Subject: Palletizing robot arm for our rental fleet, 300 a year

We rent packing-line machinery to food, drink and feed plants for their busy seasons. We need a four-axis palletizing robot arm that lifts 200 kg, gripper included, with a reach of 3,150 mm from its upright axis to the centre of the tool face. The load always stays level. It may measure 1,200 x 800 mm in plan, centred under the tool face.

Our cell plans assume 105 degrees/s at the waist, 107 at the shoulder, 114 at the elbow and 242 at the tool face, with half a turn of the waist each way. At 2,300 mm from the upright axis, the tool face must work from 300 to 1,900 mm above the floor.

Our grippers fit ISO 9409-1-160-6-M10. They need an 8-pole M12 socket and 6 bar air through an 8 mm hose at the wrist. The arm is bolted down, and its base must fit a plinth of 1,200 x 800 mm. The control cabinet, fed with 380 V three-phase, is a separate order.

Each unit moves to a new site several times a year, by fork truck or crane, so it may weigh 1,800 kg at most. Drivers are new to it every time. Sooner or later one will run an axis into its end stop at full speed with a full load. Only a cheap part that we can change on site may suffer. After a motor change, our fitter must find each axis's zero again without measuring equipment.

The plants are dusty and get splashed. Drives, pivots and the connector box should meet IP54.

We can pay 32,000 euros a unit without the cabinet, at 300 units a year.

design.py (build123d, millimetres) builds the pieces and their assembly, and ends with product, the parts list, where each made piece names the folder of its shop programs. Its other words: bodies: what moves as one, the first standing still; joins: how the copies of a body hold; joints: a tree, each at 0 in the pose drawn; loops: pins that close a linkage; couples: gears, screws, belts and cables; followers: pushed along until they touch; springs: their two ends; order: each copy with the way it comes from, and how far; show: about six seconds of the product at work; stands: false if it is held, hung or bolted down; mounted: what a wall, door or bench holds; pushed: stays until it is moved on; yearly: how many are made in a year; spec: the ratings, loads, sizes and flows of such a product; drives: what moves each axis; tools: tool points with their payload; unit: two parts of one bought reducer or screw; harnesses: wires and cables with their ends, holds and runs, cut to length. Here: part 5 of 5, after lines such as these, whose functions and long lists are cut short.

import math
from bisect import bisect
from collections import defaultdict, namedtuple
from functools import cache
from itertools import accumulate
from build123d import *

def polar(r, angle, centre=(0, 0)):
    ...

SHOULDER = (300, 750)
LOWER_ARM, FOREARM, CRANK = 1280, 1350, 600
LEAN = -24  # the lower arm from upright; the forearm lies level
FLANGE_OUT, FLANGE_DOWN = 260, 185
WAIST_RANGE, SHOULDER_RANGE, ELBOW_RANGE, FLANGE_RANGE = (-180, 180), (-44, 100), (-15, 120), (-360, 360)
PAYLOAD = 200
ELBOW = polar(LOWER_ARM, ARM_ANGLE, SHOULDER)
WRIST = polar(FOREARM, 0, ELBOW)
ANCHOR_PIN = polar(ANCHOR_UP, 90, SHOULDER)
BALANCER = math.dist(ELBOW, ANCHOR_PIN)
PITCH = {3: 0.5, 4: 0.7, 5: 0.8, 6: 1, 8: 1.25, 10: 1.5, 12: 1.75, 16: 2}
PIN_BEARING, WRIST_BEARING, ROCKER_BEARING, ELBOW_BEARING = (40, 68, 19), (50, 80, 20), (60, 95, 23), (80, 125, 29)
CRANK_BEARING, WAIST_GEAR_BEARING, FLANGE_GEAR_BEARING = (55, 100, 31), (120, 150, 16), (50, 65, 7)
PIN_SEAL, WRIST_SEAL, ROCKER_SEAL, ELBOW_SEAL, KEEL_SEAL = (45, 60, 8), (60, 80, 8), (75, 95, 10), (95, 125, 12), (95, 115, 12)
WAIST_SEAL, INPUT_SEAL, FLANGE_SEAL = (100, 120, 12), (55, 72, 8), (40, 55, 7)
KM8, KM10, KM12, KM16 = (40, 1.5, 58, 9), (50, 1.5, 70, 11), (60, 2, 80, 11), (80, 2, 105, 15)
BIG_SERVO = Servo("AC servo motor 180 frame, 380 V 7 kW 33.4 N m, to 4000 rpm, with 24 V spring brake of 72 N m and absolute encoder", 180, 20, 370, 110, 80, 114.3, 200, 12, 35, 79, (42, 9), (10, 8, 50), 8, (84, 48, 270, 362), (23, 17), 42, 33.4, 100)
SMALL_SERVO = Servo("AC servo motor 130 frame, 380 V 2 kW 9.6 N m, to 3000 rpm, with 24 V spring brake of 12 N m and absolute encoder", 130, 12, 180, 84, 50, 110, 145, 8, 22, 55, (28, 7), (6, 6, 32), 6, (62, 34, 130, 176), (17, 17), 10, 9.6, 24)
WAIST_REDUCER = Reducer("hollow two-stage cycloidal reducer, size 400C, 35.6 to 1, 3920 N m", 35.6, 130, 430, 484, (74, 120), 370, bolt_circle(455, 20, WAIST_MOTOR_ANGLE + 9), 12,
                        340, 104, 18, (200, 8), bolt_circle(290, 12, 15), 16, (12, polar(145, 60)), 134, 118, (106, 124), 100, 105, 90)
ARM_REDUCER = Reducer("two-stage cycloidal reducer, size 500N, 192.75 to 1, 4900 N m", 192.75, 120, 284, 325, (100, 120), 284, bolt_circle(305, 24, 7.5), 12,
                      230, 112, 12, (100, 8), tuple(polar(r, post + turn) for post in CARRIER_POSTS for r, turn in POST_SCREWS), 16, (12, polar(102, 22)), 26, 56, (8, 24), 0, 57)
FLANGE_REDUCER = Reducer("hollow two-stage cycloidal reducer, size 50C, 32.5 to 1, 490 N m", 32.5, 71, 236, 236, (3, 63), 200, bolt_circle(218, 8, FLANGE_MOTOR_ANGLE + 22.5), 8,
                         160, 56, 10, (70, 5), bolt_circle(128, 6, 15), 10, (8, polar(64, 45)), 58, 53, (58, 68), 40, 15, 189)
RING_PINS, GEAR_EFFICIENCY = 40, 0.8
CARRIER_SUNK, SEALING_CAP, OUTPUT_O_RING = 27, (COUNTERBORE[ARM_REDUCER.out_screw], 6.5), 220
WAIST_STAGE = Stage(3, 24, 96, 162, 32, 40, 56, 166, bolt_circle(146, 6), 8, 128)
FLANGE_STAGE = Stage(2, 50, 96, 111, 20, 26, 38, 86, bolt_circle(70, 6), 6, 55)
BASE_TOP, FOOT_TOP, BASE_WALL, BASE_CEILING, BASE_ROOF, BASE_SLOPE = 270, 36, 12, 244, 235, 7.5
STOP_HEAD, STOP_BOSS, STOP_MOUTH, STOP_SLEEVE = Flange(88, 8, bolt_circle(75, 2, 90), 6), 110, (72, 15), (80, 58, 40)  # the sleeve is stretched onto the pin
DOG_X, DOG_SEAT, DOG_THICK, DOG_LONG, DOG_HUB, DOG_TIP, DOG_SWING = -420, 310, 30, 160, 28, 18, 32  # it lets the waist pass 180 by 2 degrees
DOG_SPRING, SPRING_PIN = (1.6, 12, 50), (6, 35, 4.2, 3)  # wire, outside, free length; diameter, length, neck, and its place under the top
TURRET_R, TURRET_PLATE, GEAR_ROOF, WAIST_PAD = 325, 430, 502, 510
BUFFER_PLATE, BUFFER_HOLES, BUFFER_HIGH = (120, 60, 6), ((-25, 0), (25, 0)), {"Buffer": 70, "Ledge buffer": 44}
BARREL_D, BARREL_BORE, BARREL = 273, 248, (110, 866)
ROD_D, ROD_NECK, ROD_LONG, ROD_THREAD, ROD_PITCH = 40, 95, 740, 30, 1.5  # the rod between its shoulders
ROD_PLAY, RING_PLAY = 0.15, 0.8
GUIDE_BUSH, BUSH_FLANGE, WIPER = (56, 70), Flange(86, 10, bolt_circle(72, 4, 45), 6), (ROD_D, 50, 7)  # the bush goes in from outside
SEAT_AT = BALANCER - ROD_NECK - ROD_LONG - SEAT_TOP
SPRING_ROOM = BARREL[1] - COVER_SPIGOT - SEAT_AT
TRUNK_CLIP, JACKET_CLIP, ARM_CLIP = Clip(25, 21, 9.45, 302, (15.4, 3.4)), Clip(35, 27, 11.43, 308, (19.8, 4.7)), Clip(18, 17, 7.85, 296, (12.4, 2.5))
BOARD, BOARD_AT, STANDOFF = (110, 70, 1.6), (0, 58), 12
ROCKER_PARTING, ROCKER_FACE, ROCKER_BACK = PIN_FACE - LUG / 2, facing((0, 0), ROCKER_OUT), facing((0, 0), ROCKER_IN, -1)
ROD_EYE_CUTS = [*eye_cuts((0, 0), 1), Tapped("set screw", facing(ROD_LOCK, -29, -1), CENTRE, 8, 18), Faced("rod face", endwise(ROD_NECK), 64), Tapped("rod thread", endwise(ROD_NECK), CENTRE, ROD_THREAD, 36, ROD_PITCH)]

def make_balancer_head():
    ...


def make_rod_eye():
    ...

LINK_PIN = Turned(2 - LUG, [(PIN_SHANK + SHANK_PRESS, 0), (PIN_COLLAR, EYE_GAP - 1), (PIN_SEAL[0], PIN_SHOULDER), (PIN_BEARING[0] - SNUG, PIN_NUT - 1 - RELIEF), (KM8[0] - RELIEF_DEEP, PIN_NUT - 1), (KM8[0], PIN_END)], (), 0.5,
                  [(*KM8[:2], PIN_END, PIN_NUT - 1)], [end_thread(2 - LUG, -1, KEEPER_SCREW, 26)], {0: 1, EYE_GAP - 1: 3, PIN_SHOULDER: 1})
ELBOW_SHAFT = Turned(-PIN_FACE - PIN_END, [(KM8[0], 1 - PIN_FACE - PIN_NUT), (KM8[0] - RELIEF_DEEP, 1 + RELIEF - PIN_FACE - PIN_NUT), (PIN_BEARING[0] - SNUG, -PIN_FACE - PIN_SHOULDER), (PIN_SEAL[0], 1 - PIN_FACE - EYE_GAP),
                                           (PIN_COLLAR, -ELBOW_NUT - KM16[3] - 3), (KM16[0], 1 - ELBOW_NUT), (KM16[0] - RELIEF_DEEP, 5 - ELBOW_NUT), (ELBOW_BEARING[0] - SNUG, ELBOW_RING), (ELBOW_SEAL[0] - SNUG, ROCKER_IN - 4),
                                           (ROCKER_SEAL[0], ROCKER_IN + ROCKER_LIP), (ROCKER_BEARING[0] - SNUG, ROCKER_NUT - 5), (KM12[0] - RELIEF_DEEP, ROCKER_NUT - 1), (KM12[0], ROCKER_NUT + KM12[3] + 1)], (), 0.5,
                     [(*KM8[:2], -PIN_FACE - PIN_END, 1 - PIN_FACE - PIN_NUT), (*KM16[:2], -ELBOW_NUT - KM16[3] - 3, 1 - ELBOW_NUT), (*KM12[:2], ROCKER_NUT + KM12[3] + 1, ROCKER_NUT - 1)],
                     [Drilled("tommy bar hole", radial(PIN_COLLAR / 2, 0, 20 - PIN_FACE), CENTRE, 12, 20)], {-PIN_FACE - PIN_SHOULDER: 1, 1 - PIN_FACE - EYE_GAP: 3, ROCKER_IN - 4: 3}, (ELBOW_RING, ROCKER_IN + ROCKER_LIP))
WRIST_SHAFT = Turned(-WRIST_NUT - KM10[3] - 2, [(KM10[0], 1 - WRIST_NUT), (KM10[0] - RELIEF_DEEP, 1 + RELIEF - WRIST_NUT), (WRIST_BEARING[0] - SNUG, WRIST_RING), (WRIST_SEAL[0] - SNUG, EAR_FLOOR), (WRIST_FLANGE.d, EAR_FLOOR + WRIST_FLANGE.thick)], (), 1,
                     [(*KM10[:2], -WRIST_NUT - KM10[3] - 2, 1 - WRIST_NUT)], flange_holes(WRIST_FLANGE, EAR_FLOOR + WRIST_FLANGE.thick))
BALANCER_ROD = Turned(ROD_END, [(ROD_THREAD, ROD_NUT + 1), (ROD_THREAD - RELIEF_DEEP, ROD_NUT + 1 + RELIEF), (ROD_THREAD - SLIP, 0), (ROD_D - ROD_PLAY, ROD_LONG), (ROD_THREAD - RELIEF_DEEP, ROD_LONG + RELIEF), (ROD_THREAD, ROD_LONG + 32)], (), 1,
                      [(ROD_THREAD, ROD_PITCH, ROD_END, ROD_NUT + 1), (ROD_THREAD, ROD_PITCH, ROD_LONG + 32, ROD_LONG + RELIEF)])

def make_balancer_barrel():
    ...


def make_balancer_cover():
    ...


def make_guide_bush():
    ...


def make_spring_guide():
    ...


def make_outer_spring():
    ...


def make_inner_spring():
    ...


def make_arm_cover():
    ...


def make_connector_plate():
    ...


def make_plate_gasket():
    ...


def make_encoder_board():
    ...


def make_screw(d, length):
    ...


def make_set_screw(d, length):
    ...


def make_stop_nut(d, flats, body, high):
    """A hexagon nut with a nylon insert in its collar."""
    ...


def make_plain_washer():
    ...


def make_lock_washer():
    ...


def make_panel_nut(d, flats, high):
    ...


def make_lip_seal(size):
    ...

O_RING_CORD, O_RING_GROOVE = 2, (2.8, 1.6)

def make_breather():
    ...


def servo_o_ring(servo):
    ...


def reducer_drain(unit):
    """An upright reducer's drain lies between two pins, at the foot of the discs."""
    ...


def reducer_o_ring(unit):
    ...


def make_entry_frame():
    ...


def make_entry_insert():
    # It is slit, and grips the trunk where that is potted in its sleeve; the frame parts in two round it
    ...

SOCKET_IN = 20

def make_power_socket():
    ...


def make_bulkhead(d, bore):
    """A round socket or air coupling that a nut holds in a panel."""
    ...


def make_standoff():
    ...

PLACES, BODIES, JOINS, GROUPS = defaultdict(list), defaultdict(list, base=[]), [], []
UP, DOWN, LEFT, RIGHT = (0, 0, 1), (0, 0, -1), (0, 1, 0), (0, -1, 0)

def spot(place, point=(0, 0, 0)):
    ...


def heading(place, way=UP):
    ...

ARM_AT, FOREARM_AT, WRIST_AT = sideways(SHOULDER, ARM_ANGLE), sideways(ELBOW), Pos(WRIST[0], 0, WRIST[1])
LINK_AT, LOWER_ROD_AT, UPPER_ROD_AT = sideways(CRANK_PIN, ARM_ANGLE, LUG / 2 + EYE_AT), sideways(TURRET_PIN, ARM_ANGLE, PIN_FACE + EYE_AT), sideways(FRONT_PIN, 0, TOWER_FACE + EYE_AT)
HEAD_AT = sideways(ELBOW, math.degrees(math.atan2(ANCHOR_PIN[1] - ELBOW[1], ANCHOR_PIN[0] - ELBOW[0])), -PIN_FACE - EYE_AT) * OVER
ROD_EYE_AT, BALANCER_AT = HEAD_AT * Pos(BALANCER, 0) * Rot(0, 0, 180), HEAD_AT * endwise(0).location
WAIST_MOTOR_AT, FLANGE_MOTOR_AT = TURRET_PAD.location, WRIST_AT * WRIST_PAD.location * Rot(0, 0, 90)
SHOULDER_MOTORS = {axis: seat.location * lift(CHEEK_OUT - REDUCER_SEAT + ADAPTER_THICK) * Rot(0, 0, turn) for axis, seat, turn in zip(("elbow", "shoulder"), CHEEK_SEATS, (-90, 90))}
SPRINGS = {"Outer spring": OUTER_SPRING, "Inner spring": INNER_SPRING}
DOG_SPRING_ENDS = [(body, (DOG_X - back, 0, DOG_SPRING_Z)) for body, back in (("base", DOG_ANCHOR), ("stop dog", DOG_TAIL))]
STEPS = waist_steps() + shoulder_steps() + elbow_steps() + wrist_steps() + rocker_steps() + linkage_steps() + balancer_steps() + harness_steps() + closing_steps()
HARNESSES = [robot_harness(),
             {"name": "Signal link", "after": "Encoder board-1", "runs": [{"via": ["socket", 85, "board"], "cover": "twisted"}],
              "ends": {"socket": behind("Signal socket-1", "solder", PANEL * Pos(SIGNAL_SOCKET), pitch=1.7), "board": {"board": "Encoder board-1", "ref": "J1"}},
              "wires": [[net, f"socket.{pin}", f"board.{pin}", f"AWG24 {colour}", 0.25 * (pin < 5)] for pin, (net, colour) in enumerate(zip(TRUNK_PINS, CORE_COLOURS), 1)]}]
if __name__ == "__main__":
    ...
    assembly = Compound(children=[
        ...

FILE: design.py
        *[place * make_stop_nut(ROD_THREAD, 46, 19, 30) for place in PLACES["Rod nut"]],  # Rod nut
        *[place * make_balancer_cover() for place in PLACES["Balancer cover"]],  # Balancer cover
        *[place * make_guide_bush() for place in PLACES["Guide bush"]],  # Guide bush
        *[place * make_spring_guide() for place in PLACES["Spring guide"]],  # Spring guide
        *[place * make_lip_seal((ROD_D - ROD_PLAY, *WIPER[1:])) for place in PLACES["Rod wiper"]],  # Rod wiper
        *[place * make_breather() for place in PLACES["Breather"]],  # Breather
        *[place * make_balancer_barrel() for place in PLACES["Balancer barrel"]],  # Balancer barrel
        *[place * make_outer_spring() for place in PLACES["Outer spring"]],  # Outer spring
        *[place * make_inner_spring() for place in PLACES["Inner spring"]],  # Inner spring
        *[place * make_rod_eye() for place in PLACES["Rod eye"]],  # Rod eye
        *[place * make_set_screw(8, 12) for place in PLACES["Set screw"]],  # Set screw
        *[place * make_balancer_head() for place in PLACES["Balancer head"]],  # Balancer head
        *[place * make_connector_plate() for place in PLACES["Connector plate"]],  # Connector plate
        *[place * make_power_socket() for place in PLACES["Power socket"]],  # Power socket
        *[place * make_bulkhead(25, 19) for place in PLACES["Signal socket"]],  # Signal socket
        *[place * make_panel_nut(25, 30, 3.5) for place in PLACES["Panel nut M25"]],  # Panel nut M25
        *[place * make_plain_washer() for place in PLACES["Plain washer"]],  # Plain washer
        *[place * make_lock_washer() for place in PLACES["Lock washer"]],  # Lock washer
        *[place * make_screw(6, 10) for place in PLACES["Earth screw"]],  # Earth screw
        *[place * make_standoff() for place in PLACES["Standoff"]],  # Standoff
        *[place * make_encoder_board() for place in PLACES["Encoder board"]],  # Encoder board
        *[place * make_arm_cover() for place in PLACES["Arm cover"]],  # Arm cover
        *[place * make_plate_gasket() for place in PLACES["Plate gasket"]],  # Plate gasket
        *[place * make_entry_frame() for place in PLACES["Cable entry frame"]],  # Cable entry frame
        *[place * make_entry_insert() for place in PLACES["Cable entry insert"]],  # Cable entry insert
        *[place * make_screw(6, 12) for place in PLACES["Screw M6x12"]],  # Screw M6x12
        *[place * make_screw(6, 10) for place in PLACES["Screw M6x10"]],  # Screw M6x10
        *[place * make_screw(6, 25) for place in PLACES["Screw M6x25"]],  # Screw M6x25
        *[place * make_screw(8, 35) for place in PLACES["Screw M8x35"]],  # Screw M8x35
        *[place * make_screw(12, 50) for place in PLACES["Screw M12x50"]],  # Screw M12x50
        *[place * make_screw(16, 60) for place in PLACES["Screw M16x60"]],  # Screw M16x60
        *[place * make_screw(8, 20) for place in PLACES["Screw M8x20"]],  # Screw M8x20
        *[place * make_screw(6, 16) for place in PLACES["Screw M6x16"]],  # Screw M6x16
        *[place * make_screw(12, 30) for place in PLACES["Screw M12x30"]],  # Screw M12x30
        *[place * make_screw(12, 35) for place in PLACES["Screw M12x35"]],  # Screw M12x35
        *[place * make_screw(8, 25) for place in PLACES["Screw M8x25"]],  # Screw M8x25
        *[place * make_screw(16, 110) for place in PLACES["Screw M16x110"]],  # Screw M16x110
        *[place * make_screw(6, 20) for place in PLACES["Screw M6x20"]],  # Screw M6x20
        *[place * make_screw(8, 65) for place in PLACES["Screw M8x65"]],  # Screw M8x65
        *[place * make_screw(10, 35) for place in PLACES["Screw M10x35"]],  # Screw M10x35
        *[place * make_screw(5, 16) for place in PLACES["Screw M5x16"]],  # Screw M5x16
        *[place * make_screw(6, 40) for place in PLACES["Screw M6x40"]],  # Screw M6x40
        *[place * make_screw(6, 30) for place in PLACES["Screw M6x30"]],  # Screw M6x30
        *[place * make_screw(4, 10) for place in PLACES["Screw M4x10"]],  # Screw M4x10
        *[place * make_screw(3, 6) for place in PLACES["Screw M3x6"]],  # Screw M3x6
        *[place * make_screw(5, 10) for place in PLACES["Screw M5x10"]],  # Screw M5x10
    ])


# ======== The product ========

ORANGE, BLACK, BLACKENED = "#e07c28 paint", "#2f3032 paint", "blackened steel"
IRON, ALLOY, C45, STRUCTURAL, MILD = "ductile iron", "alloy steel 42CrMo4", "steel C45", "structural steel S355", "mild steel S235"


def thread(male, d, start, end, pitch=None):
    return {"male": male, "d": d, "pitch": pitch or PITCH[d], "from": start, "to": end}


def axial(male, d, z0, z1, pitch=None, at=(0, 0)):
    return thread(male, d, [*at, z0], [*at, z1], pitch)


def made(material, finish, *names, sizes=None, holes=()):
    planned = [axial(True, d, z0, z1, pitch) for d, pitch, z0, z1 in sizes.threads] if sizes else []
    planned += [thread(False, f.d, spot(f.on.location), spot(f.on.location, (0, 0, -f.depth)), f.fine) for f in holes]
    return {name: {"folder": name.lower().replace(" ", "_"), "material": material, "finish": finish, **({"threads": planned} if planned else {})} for name in names}


def bought(name, material, finish, grams, **more):
    return {"bought": name, "material": material, "finish": finish, "grams": round(grams, 1), **more}


def bearing_pieces(piece, kind, size, grams):
    return {f"{piece} {part} ring": bought(f"{kind}, {size[0]} x {size[1]} x {size[2]}", "bearing steel 100Cr6", "ground steel", grams * share) for part, share in (("outer", 0.4), ("inner", 0.6))}


def seal_piece(size, rubber="NBR"):
    return bought("rotary shaft seal {} x {} x {}, type A, {}".format(*size, rubber.lower()), f"rubber {rubber}", "black rubber", (size[1] ** 2 - size[0] ** 2) * size[2] / 580)

def motor_pieces(piece, servo):
    parts = [("case", "aluminium", "#1c1c1e paint", 0.24), ("stator", "electrical steel and copper", "copper", 0.42), ("brake", "steel", "zinc steel", 0.085), ("encoder", "aluminium", "aluminium", 0.005), ("rotor", "steel", "ground steel", 0.25)]
    pieces = {f"{piece} {part}": bought(servo.name, material, finish, 1000 * servo.kg * share) for part, material, finish, share in parts}
    pieces[f"{piece} rotor"]["threads"] = [axial(False, servo.end_screw, -servo.length, 20 - servo.length)]
    return {**pieces, f"{piece} key": bought("parallel key DIN6885 A {} x {} x {}, steel C45".format(*servo.key), C45, "steel", math.prod(servo.key) * 0.0075),
            f"{piece} O-ring": {"bought": f"ORING {servo_o_ring(servo)}x{O_RING_CORD}", "material": "rubber NBR"}}


def reducer_pieces(piece, unit, stage=None):
    parts = [("case", BLACK, 0.36), ("main bearing", "ground steel", 0.03), ("carrier", BLACKENED, 0.38), ("disc", "ground steel", 0.05), ("eccentric", "ground steel", 0.018), ("sleeve" if stage else "input gear", "ground steel", 0.045 if stage else 0.02)]
    pieces = {f"{piece} {part}": bought(unit.name, "bearing steel 100Cr6", finish, 1000 * unit.kg * share) for part, finish, share in parts}
    if stage:
        drain = reducer_drain(unit).location
        pieces[f"{piece} case"]["threads"] = [thread(False, 10, spot(drain), spot(drain, (0, 0, -9)), 1)]
        pieces[f"{piece} carrier"]["threads"] = [axial(False, unit.out_screw, 0, 1.7 * unit.out_screw, at=at) for at in unit.out_holes]
        pieces[f"{piece} sleeve"]["threads"] = [axial(False, stage.screw, stage.wheel_z, stage.wheel_z - 2 * stage.screw, at=at) for at in stage.holes]
    return {**pieces, f"{piece} O-ring": {"bought": f"ORING {reducer_o_ring(unit)}x{O_RING_CORD}", "material": "rubber NBR"}}


def hinge(name, on, moves, at, axis=LEFT, travel=None, drawn=0, **more):
    at = [at[0], 0, at[1]] if len(at) == 2 else at
    return {"name": name, "type": "hinge", "on": on, "moves": moves, "at": at, "axis": axis, **({"range": [end - drawn for end in travel]} if travel else {}), **more}


def drive(joint, piece, copy, servo, ratio, speed, limit):
    return {"joint": joint, "by": [f"{piece} stator-{copy}", f"{piece} rotor-{copy}"], "speed": speed, "brake": True,
            "rated": min(limit, math.floor(servo.rated * ratio * GEAR_EFFICIENCY)), "peak": min(2.5 * limit, math.floor(servo.peak * ratio * GEAR_EFFICIENCY))}


TOOL_POINT = spot(WRIST_AT, (FLANGE_OUT, 0, -FLANGE_DOWN))
WAIST_SPUR, FLANGE_SPUR = (stage.wheel / stage.pinion for stage in (WAIST_STAGE, FLANGE_STAGE))
BALANCER_STROKE = [math.dist(polar(LOWER_ARM, 90 - lean, SHOULDER), ANCHOR_PIN) - BALANCER for lean in (0, SHOULDER_RANGE[1])]

product = {
    "name": "Four-axis palletizing robot, 200 kg, reach 3150",
    "yearly": 300,
    "pieces": {
        **made(IRON, ORANGE, "Turret", "Lower arm", "Forearm", "Crank", "Drive link", "Rocker", "Balancer head"), **made("aluminium A356", ORANGE, "Wrist housing"),  # the A356 is heat treated to T6
        **made(IRON, BLACK, "Base", "Lower rod", "Upper rod", "Motor adapter"),
        **made(IRON, BLACK, "Rod eye", holes=ROD_EYE_CUTS[-1:]),
        **made(ALLOY, "steel", "Link pin", sizes=LINK_PIN), **made(ALLOY, "steel", "Elbow shaft", sizes=ELBOW_SHAFT), **made(ALLOY, "steel", "Wrist shaft", sizes=WRIST_SHAFT),
        **made(ALLOY, "steel", "Crank shaft", "Elbow spacer", "Wrist sleeve"),
        **made("case-hardening steel 16MnCr5", "steel", "Waist pinion", "Waist wheel", "Flange pinion", "Flange wheel"),
        **made(C45, BLACK, "Keeper", "Pivot cap", "Elbow cap", "Wrist cap"),
        **made(C45, BLACKENED, "Tool flange"), **made(ALLOY, BLACKENED, "Elbow sleeve", "Stop dog"), **made(STRUCTURAL, BLACKENED, "Stop pin", "Spring guide"),
        **made(C45, "steel", "Pin spacer", "Pivot shim", "Rocker spacer", "Wrist spacer", "Waist tube", "Flange tube", "Crank washer", "Waist end washer", "Flange end washer", "Spring seat"),
        **made(C45, ORANGE, "Balancer cover"), **made(C45, "chrome", "Balancer rod", sizes=BALANCER_ROD),
        **made(STRUCTURAL, "#48494d paint", "Balancer barrel"), **made("spring steel", "black paint", *SPRINGS),
        **made("acetal (POM)", "white plastic", "Guide ring", "Waist liner"), **made("phosphor bronze", "bronze", "Guide bush"),
        **made(MILD, ORANGE, "Arm cover"), **made(MILD, BLACK, "Connector plate", "Cable mast", "Wrist bracket"),
        **made("rubber NBR", "black rubber", "Plate gasket"), **made("FR4", "green", "Encoder board"),
        **motor_pieces("Large motor", BIG_SERVO), **motor_pieces("Small motor", SMALL_SERVO),
        **reducer_pieces("Waist reducer", WAIST_REDUCER, WAIST_STAGE), **reducer_pieces("Arm reducer", ARM_REDUCER), **reducer_pieces("Flange reducer", FLANGE_REDUCER, FLANGE_STAGE),
        **bearing_pieces("Pin bearing", "taper roller bearing 32008", PIN_BEARING, 270), **bearing_pieces("Wrist bearing", "taper roller bearing 32010", WRIST_BEARING, 370),
        **bearing_pieces("Rocker bearing", "taper roller bearing 32012", ROCKER_BEARING, 590), **bearing_pieces("Elbow bearing", "taper roller bearing 32016", ELBOW_BEARING, 1270),
        **bearing_pieces("Crank bearing", "sealed spherical roller bearing BS2-2211-2RS", CRANK_BEARING, 1000), **bearing_pieces("Waist gear bearing", "ball bearing 6824 C3", WAIST_GEAR_BEARING, 540),
        **bearing_pieces("Flange gear bearing", "ball bearing 6810 C3", FLANGE_GEAR_BEARING, 52),
        **{f"{name} seal": seal_piece(size) for name, size in (("Pin", PIN_SEAL), ("Wrist", WRIST_SEAL), ("Rocker", ROCKER_SEAL), ("Elbow", ELBOW_SEAL), ("Keel", KEEL_SEAL), ("Waist tube", WAIST_SEAL), ("Flange tube", FLANGE_SEAL))},
        "Input seal": seal_piece(INPUT_SEAL, "FKM"),  # its lip runs at 10.5 m/s
        "Output O-ring": {"bought": f"ORING {OUTPUT_O_RING}x{O_RING_CORD}", "material": "rubber NBR"},
        "Sealing cap": bought("end cap seal {} x {}, type EC, nbr on a steel cup".format(*SEALING_CAP), "rubber NBR", "black rubber", 4),
        **{f"Bonded seal {part}": bought("bonded seal M8, 8.7 x 14 x 1, nitrile, 400 bar", material, finish, grams)
           for part, material, finish, grams in (("ring", "zinc steel", "zinc steel", 0.5), ("lip", "rubber NBR", "black rubber", 0.05))},
        "Rod wiper": bought("metal-cased rod wiper seal {} x {} x {}, nbr".format(*WIPER), "rubber NBR", "black rubber", 14),
        "Breather": bought("sintered bronze breather M10x1, 13 across flats", "brass", "bronze", 8, threads=[axial(True, 10, -7, 0, 1)]),
        **{f"Locknut KM{d // 5}": bought(f"self-locking bearing locknut KM{d // 5}, M{d}x{pitch}", C45, BLACKENED, (outside ** 2 - d ** 2) * wide / 185, threads=[axial(False, d, 0, wide, pitch)]) for d, pitch, outside, wide in (KM8, KM10, KM12, KM16)},
        **{name: {"bought": "ISO4762 " + name.split()[1], "finish": BLACKENED} for name in PLACES if name.startswith("Screw")},  # class 12.9, fitted with thread locker
        "Earth screw": {"bought": "ISO4762 M6x10"}, "Lock washer": bought("spring lock washer M6, DIN 127 B, 6.1 x 11.8 x 1.6", "zinc steel", "zinc steel", 0.9),
        "Rod nut": bought("self-locking hexagon nut M30x1.5, DIN 985, 46 across flats, 30 high", C45, "zinc steel", 215, threads=[axial(False, ROD_THREAD, 0, 19, ROD_PITCH)]),
        "Nut M6": {"bought": "ISO7040 M6"}, "Plain washer": {"bought": "ISO7089 M6"}, "Set screw": {"bought": "ISO4026 M8x12"},
        "Dowel 12": {"bought": "ISO2338 12x30"}, "Dowel 8": {"bought": "ISO2338 8x20"},
        "Dog screw": bought("shoulder screw 20 x 30, M16, ISO 7379, 12.9", ALLOY, BLACKENED, 180, threads=[axial(True, 16, 0, -22)]),
        "Spring pin": bought("grooved pin with neck {} x {}, DIN 1469 C, steel".format(*SPRING_PIN), "zinc steel", "zinc steel", 7.5),
        "Dog spring": bought("extension spring, wire {}, outside {}, free length {}, with two eyes, 2.8 N/mm".format(*DOG_SPRING), "spring steel", "zinc steel", 12),
        "Circlip": bought("shaft circlip DIN 471 55 x 2", "spring steel", BLACKENED, 12, flexible=True),
        "Grease nipple": bought("grease nipple M10x1, DIN 71412 A, straight", "zinc steel", "zinc steel", 6.1, threads=[axial(True, 10, -5.5, 0, 1)]),
        "Grease plug": bought("screw plug M10x1 with sealing edge, steel, hexagon socket 5", MILD, "zinc steel", 7.3, threads=[axial(True, 10, -8, 0, 1)]),
        **{f"{name} {part}": bought("polyurethane block buffer {} x {} x {}, 90 Shore A, bonded to a steel plate".format(*BUFFER_PLATE[:2], high), material, finish, grams)
           for name, high in BUFFER_HIGH.items() for part, material, finish, grams in (("plate", MILD, BLACKENED, 330), ("block", "TPU", "black rubber", 8.1 * high))},
        "Stop sleeve": bought("polyurethane buffer sleeve {} x {} x {}, 90 Shore A".format(*STOP_SLEEVE), "TPU", "black rubber", 115, flexible=True),
        **{f"Cable entry {part}": bought("split cable entry gland with its sealing grommet, strain relief, IP54", material, finish, grams)
           for part, material, finish, grams in (("frame", "PA6-GF30", "black plastic", 150), ("insert", "rubber", "black rubber", 55))},
        **{f"{name} clip {part}": bought(f"{kind} {size.d} mm, band 15 wide, rubber-lined steel, M6", material, finish, size.grams[soft], flexible=soft)
           for name, kind, size in (("Trunk", "long-legged cable clamp", TRUNK_CLIP), ("Jacket", "long-legged cable clamp", JACKET_CLIP), ("Arm", "P-clip", ARM_CLIP))
           for part, material, finish, soft in (("band", "zinc steel", "zinc steel", False), ("liner", "rubber", "black rubber", True))},
        "Power socket": bought("heavy-duty panel connector, size 24 B, modular insert, 28 poles and earth, 690 V 40 A", "aluminium", "grey paint", 420),
        "Signal socket": bought("circular connector M23, 17 pins, panel, 60 V 7 A", "brass", "nickel", 60, threads=[axial(True, 25, 4 - SOCKET_IN, 0, 1.5)]),
        "Tool socket": bought("circular connector M12 A, 8 pins, panel feed-through, 30 V 2 A", "brass", "nickel", 25, threads=[axial(True, 16, 4 - SOCKET_IN, 0, 1.5)]),
        "Air coupling": bought("push-in bulkhead union for 8 mm tube, M16x1.5, 10 bar", "brass", "nickel", 30, threads=[axial(True, 16, 4 - SOCKET_IN, 0, 1.5)]),
        "Panel nut M16": bought("hex lock nut M16x1.5, 19 across flats, 2.8 high", "brass", "nickel", 3.1, threads=[axial(False, 16, 0, 2.8, 1.5)]),
        "Panel nut M25": bought("hex lock nut M25x1.5, 30 across flats, 3.5 high", "brass", "nickel", 9, threads=[axial(False, 25, 0, 3.5, 1.5)]),
        "Standoff": bought("male-female hexagon standoff M3 x 12 + 6, 5.5 across flats, brass", "brass", "brass", 2.7, threads=[axial(True, 3, -0.75, -6), axial(False, 3, STANDOFF, STANDOFF - 6)]),
    },
    "bodies": BODIES,
    "joins": JOINS,  # lip seals and dowels come oversize, and are drawn at their seats' size
    "joints": [
        hinge("waist", "base", "turret", [0, 0, BASE_TOP], UP, WAIST_RANGE),
        # The controller limits shoulder and elbow together, to the floor and to 20 to 164 degrees between the arms, with buffers just beyond; here each has its own range
        hinge("shoulder", "turret", "lower arm", SHOULDER, LEFT, SHOULDER_RANGE, LEAN, after={"elbow": 26}),
        hinge("elbow", "turret", "crank", SHOULDER, LEFT, ELBOW_RANGE, after={"shoulder": 54 - LEAN}),
        hinge("forearm pivot", "lower arm", "forearm", ELBOW),
        hinge("wrist pivot", "forearm", "wrist", WRIST),
        hinge("flange", "wrist", "flange", TOOL_POINT, UP, FLANGE_RANGE),
        hinge("drive link pivot", "crank", "drive link", spot(LINK_AT)),
        hinge("rocker pivot", "lower arm", "rocker", spot(FOREARM_AT, (0, 0, ROCKER_PARTING))),
        hinge("lower rod pivot", "turret", "lower rod", spot(LOWER_ROD_AT)),
        hinge("upper rod pivot", "rocker", "upper rod", spot(UPPER_ROD_AT)),
        hinge("balancer pivot", "lower arm", "balancer", spot(HEAD_AT)),
        {"name": "balancer stroke", "type": "slide", "on": "balancer", "moves": "balancer rod", "at": spot(BALANCER_AT, (0, 0, BARREL[1])), "axis": heading(BALANCER_AT), "range": [BALANCER_STROKE[0] - 1, BALANCER_STROKE[1] + 1]},
        hinge("waist gear", "turret", "waist gear", [0, 0, TURRET_PLATE], UP),
        hinge("waist rotor", "turret", "waist rotor", spot(WAIST_MOTOR_AT), UP),
        hinge("shoulder rotor", "turret", "shoulder rotor", spot(SHOULDER_MOTORS["shoulder"])),
        hinge("elbow rotor", "turret", "elbow rotor", spot(SHOULDER_MOTORS["elbow"])),
        hinge("flange gear", "wrist", "flange gear", spot(WRIST_AT, (FLANGE_OUT, 0, 0)), UP),
        hinge("flange rotor", "wrist", "flange rotor", spot(FLANGE_MOTOR_AT), UP),
        hinge("stop dog", "base", "stop dog", [DOG_X, 0, DOG_SEAT], UP, (-DOG_SWING, DOG_SWING)),
    ],
    "loops": [
        {"between": ["drive link", "forearm"], "at": spot(LINK_AT, (LOWER_ARM, 0, 0)), "axis": LEFT},
        {"between": ["lower rod", "rocker"], "at": spot(LOWER_ROD_AT, (LOWER_ARM, 0, 0)), "axis": LEFT},
        {"between": ["upper rod", "wrist"], "at": spot(UPPER_ROD_AT, (FOREARM, 0, 0)), "axis": LEFT},
        {"between": ["balancer rod", "turret"], "at": spot(ROD_EYE_AT), "axis": LEFT},
    ],
    "couples": [
        {"follows": "waist gear", "drive": "waist", "ratio": -WAIST_REDUCER.ratio, "between": ["Waist reducer sleeve-1", "Waist reducer eccentric-1"], "unit": True},
        {"follows": "waist rotor", "drive": "waist gear", "ratio": -WAIST_SPUR, "between": ["Waist pinion-1", "Waist wheel-1"]},
        {"follows": "shoulder rotor", "drive": "shoulder", "ratio": ARM_REDUCER.ratio, "between": ["Arm reducer input gear-1", "Arm reducer eccentric-1"], "unit": True},
        {"follows": "elbow rotor", "drive": "elbow", "ratio": ARM_REDUCER.ratio, "between": ["Arm reducer input gear-2", "Arm reducer eccentric-4"], "unit": True},
        {"follows": "flange gear", "drive": "flange", "ratio": FLANGE_REDUCER.ratio, "between": ["Flange reducer sleeve-1", "Flange reducer eccentric-1"], "unit": True},
        {"follows": "flange rotor", "drive": "flange gear", "ratio": -FLANGE_SPUR, "between": ["Flange pinion-1", "Flange wheel-1"]},
    ],
    "followers": [{"joint": "stop dog", "between": ["Stop dog-1", "Stop sleeve-1"], "pushed": True}],  # its spring brings it back from either side
    "springs": [{"copy": f"{name}-1", "from": ["balancer rod", spot(BALANCER_AT, (0, 0, SEAT_AT + spring.step))], "to": ["balancer", spot(BALANCER_AT, (0, 0, SEAT_AT + SPRING_ROOM - spring.step))]}
                for name, spring in SPRINGS.items()] + [{"copy": "Dog spring-1", "from": DOG_SPRING_ENDS[0], "to": DOG_SPRING_ENDS[1]}],
    "drives": [
        drive("waist", "Large motor", 1, BIG_SERVO, WAIST_REDUCER.ratio * WAIST_SPUR, 105, 3920),
        drive("shoulder", "Large motor", 2, BIG_SERVO, ARM_REDUCER.ratio, 107, 4900),
        drive("elbow", "Large motor", 3, BIG_SERVO, ARM_REDUCER.ratio, 114, 4900),
        drive("flange", "Small motor", 1, SMALL_SERVO, FLANGE_REDUCER.ratio * FLANGE_SPUR, 242, 490),
    ],
    "tools": [{"on": "Tool flange-1", "at": TOOL_POINT, "payload_kg": PAYLOAD}],
    "harnesses": HARNESSES,
    "order": GROUPS + STEPS,
    "show": [
        {"move": {"shoulder": 55, "elbow": 42}, "seconds": 1.2},
        {"move": {"shoulder": 25, "elbow": 8}, "seconds": 0.8},
        {"move": {"waist": 100, "flange": -190, "shoulder": 45}, "seconds": 1.4},
        {"move": {"shoulder": 84, "elbow": 48}, "seconds": 1},
        {"move": {"shoulder": 40, "elbow": 10}, "seconds": 0.8},
        {"move": {"waist": 0, "flange": 0, "shoulder": 0, "elbow": 0}, "seconds": 1.3},
    ],
    "spec": {"grams": 1500000, "ip": 54, "mates": [["Tool flange-1", "PCD 160"]]},
    "stands": False,
    "mounted": ["Base-1"],
}
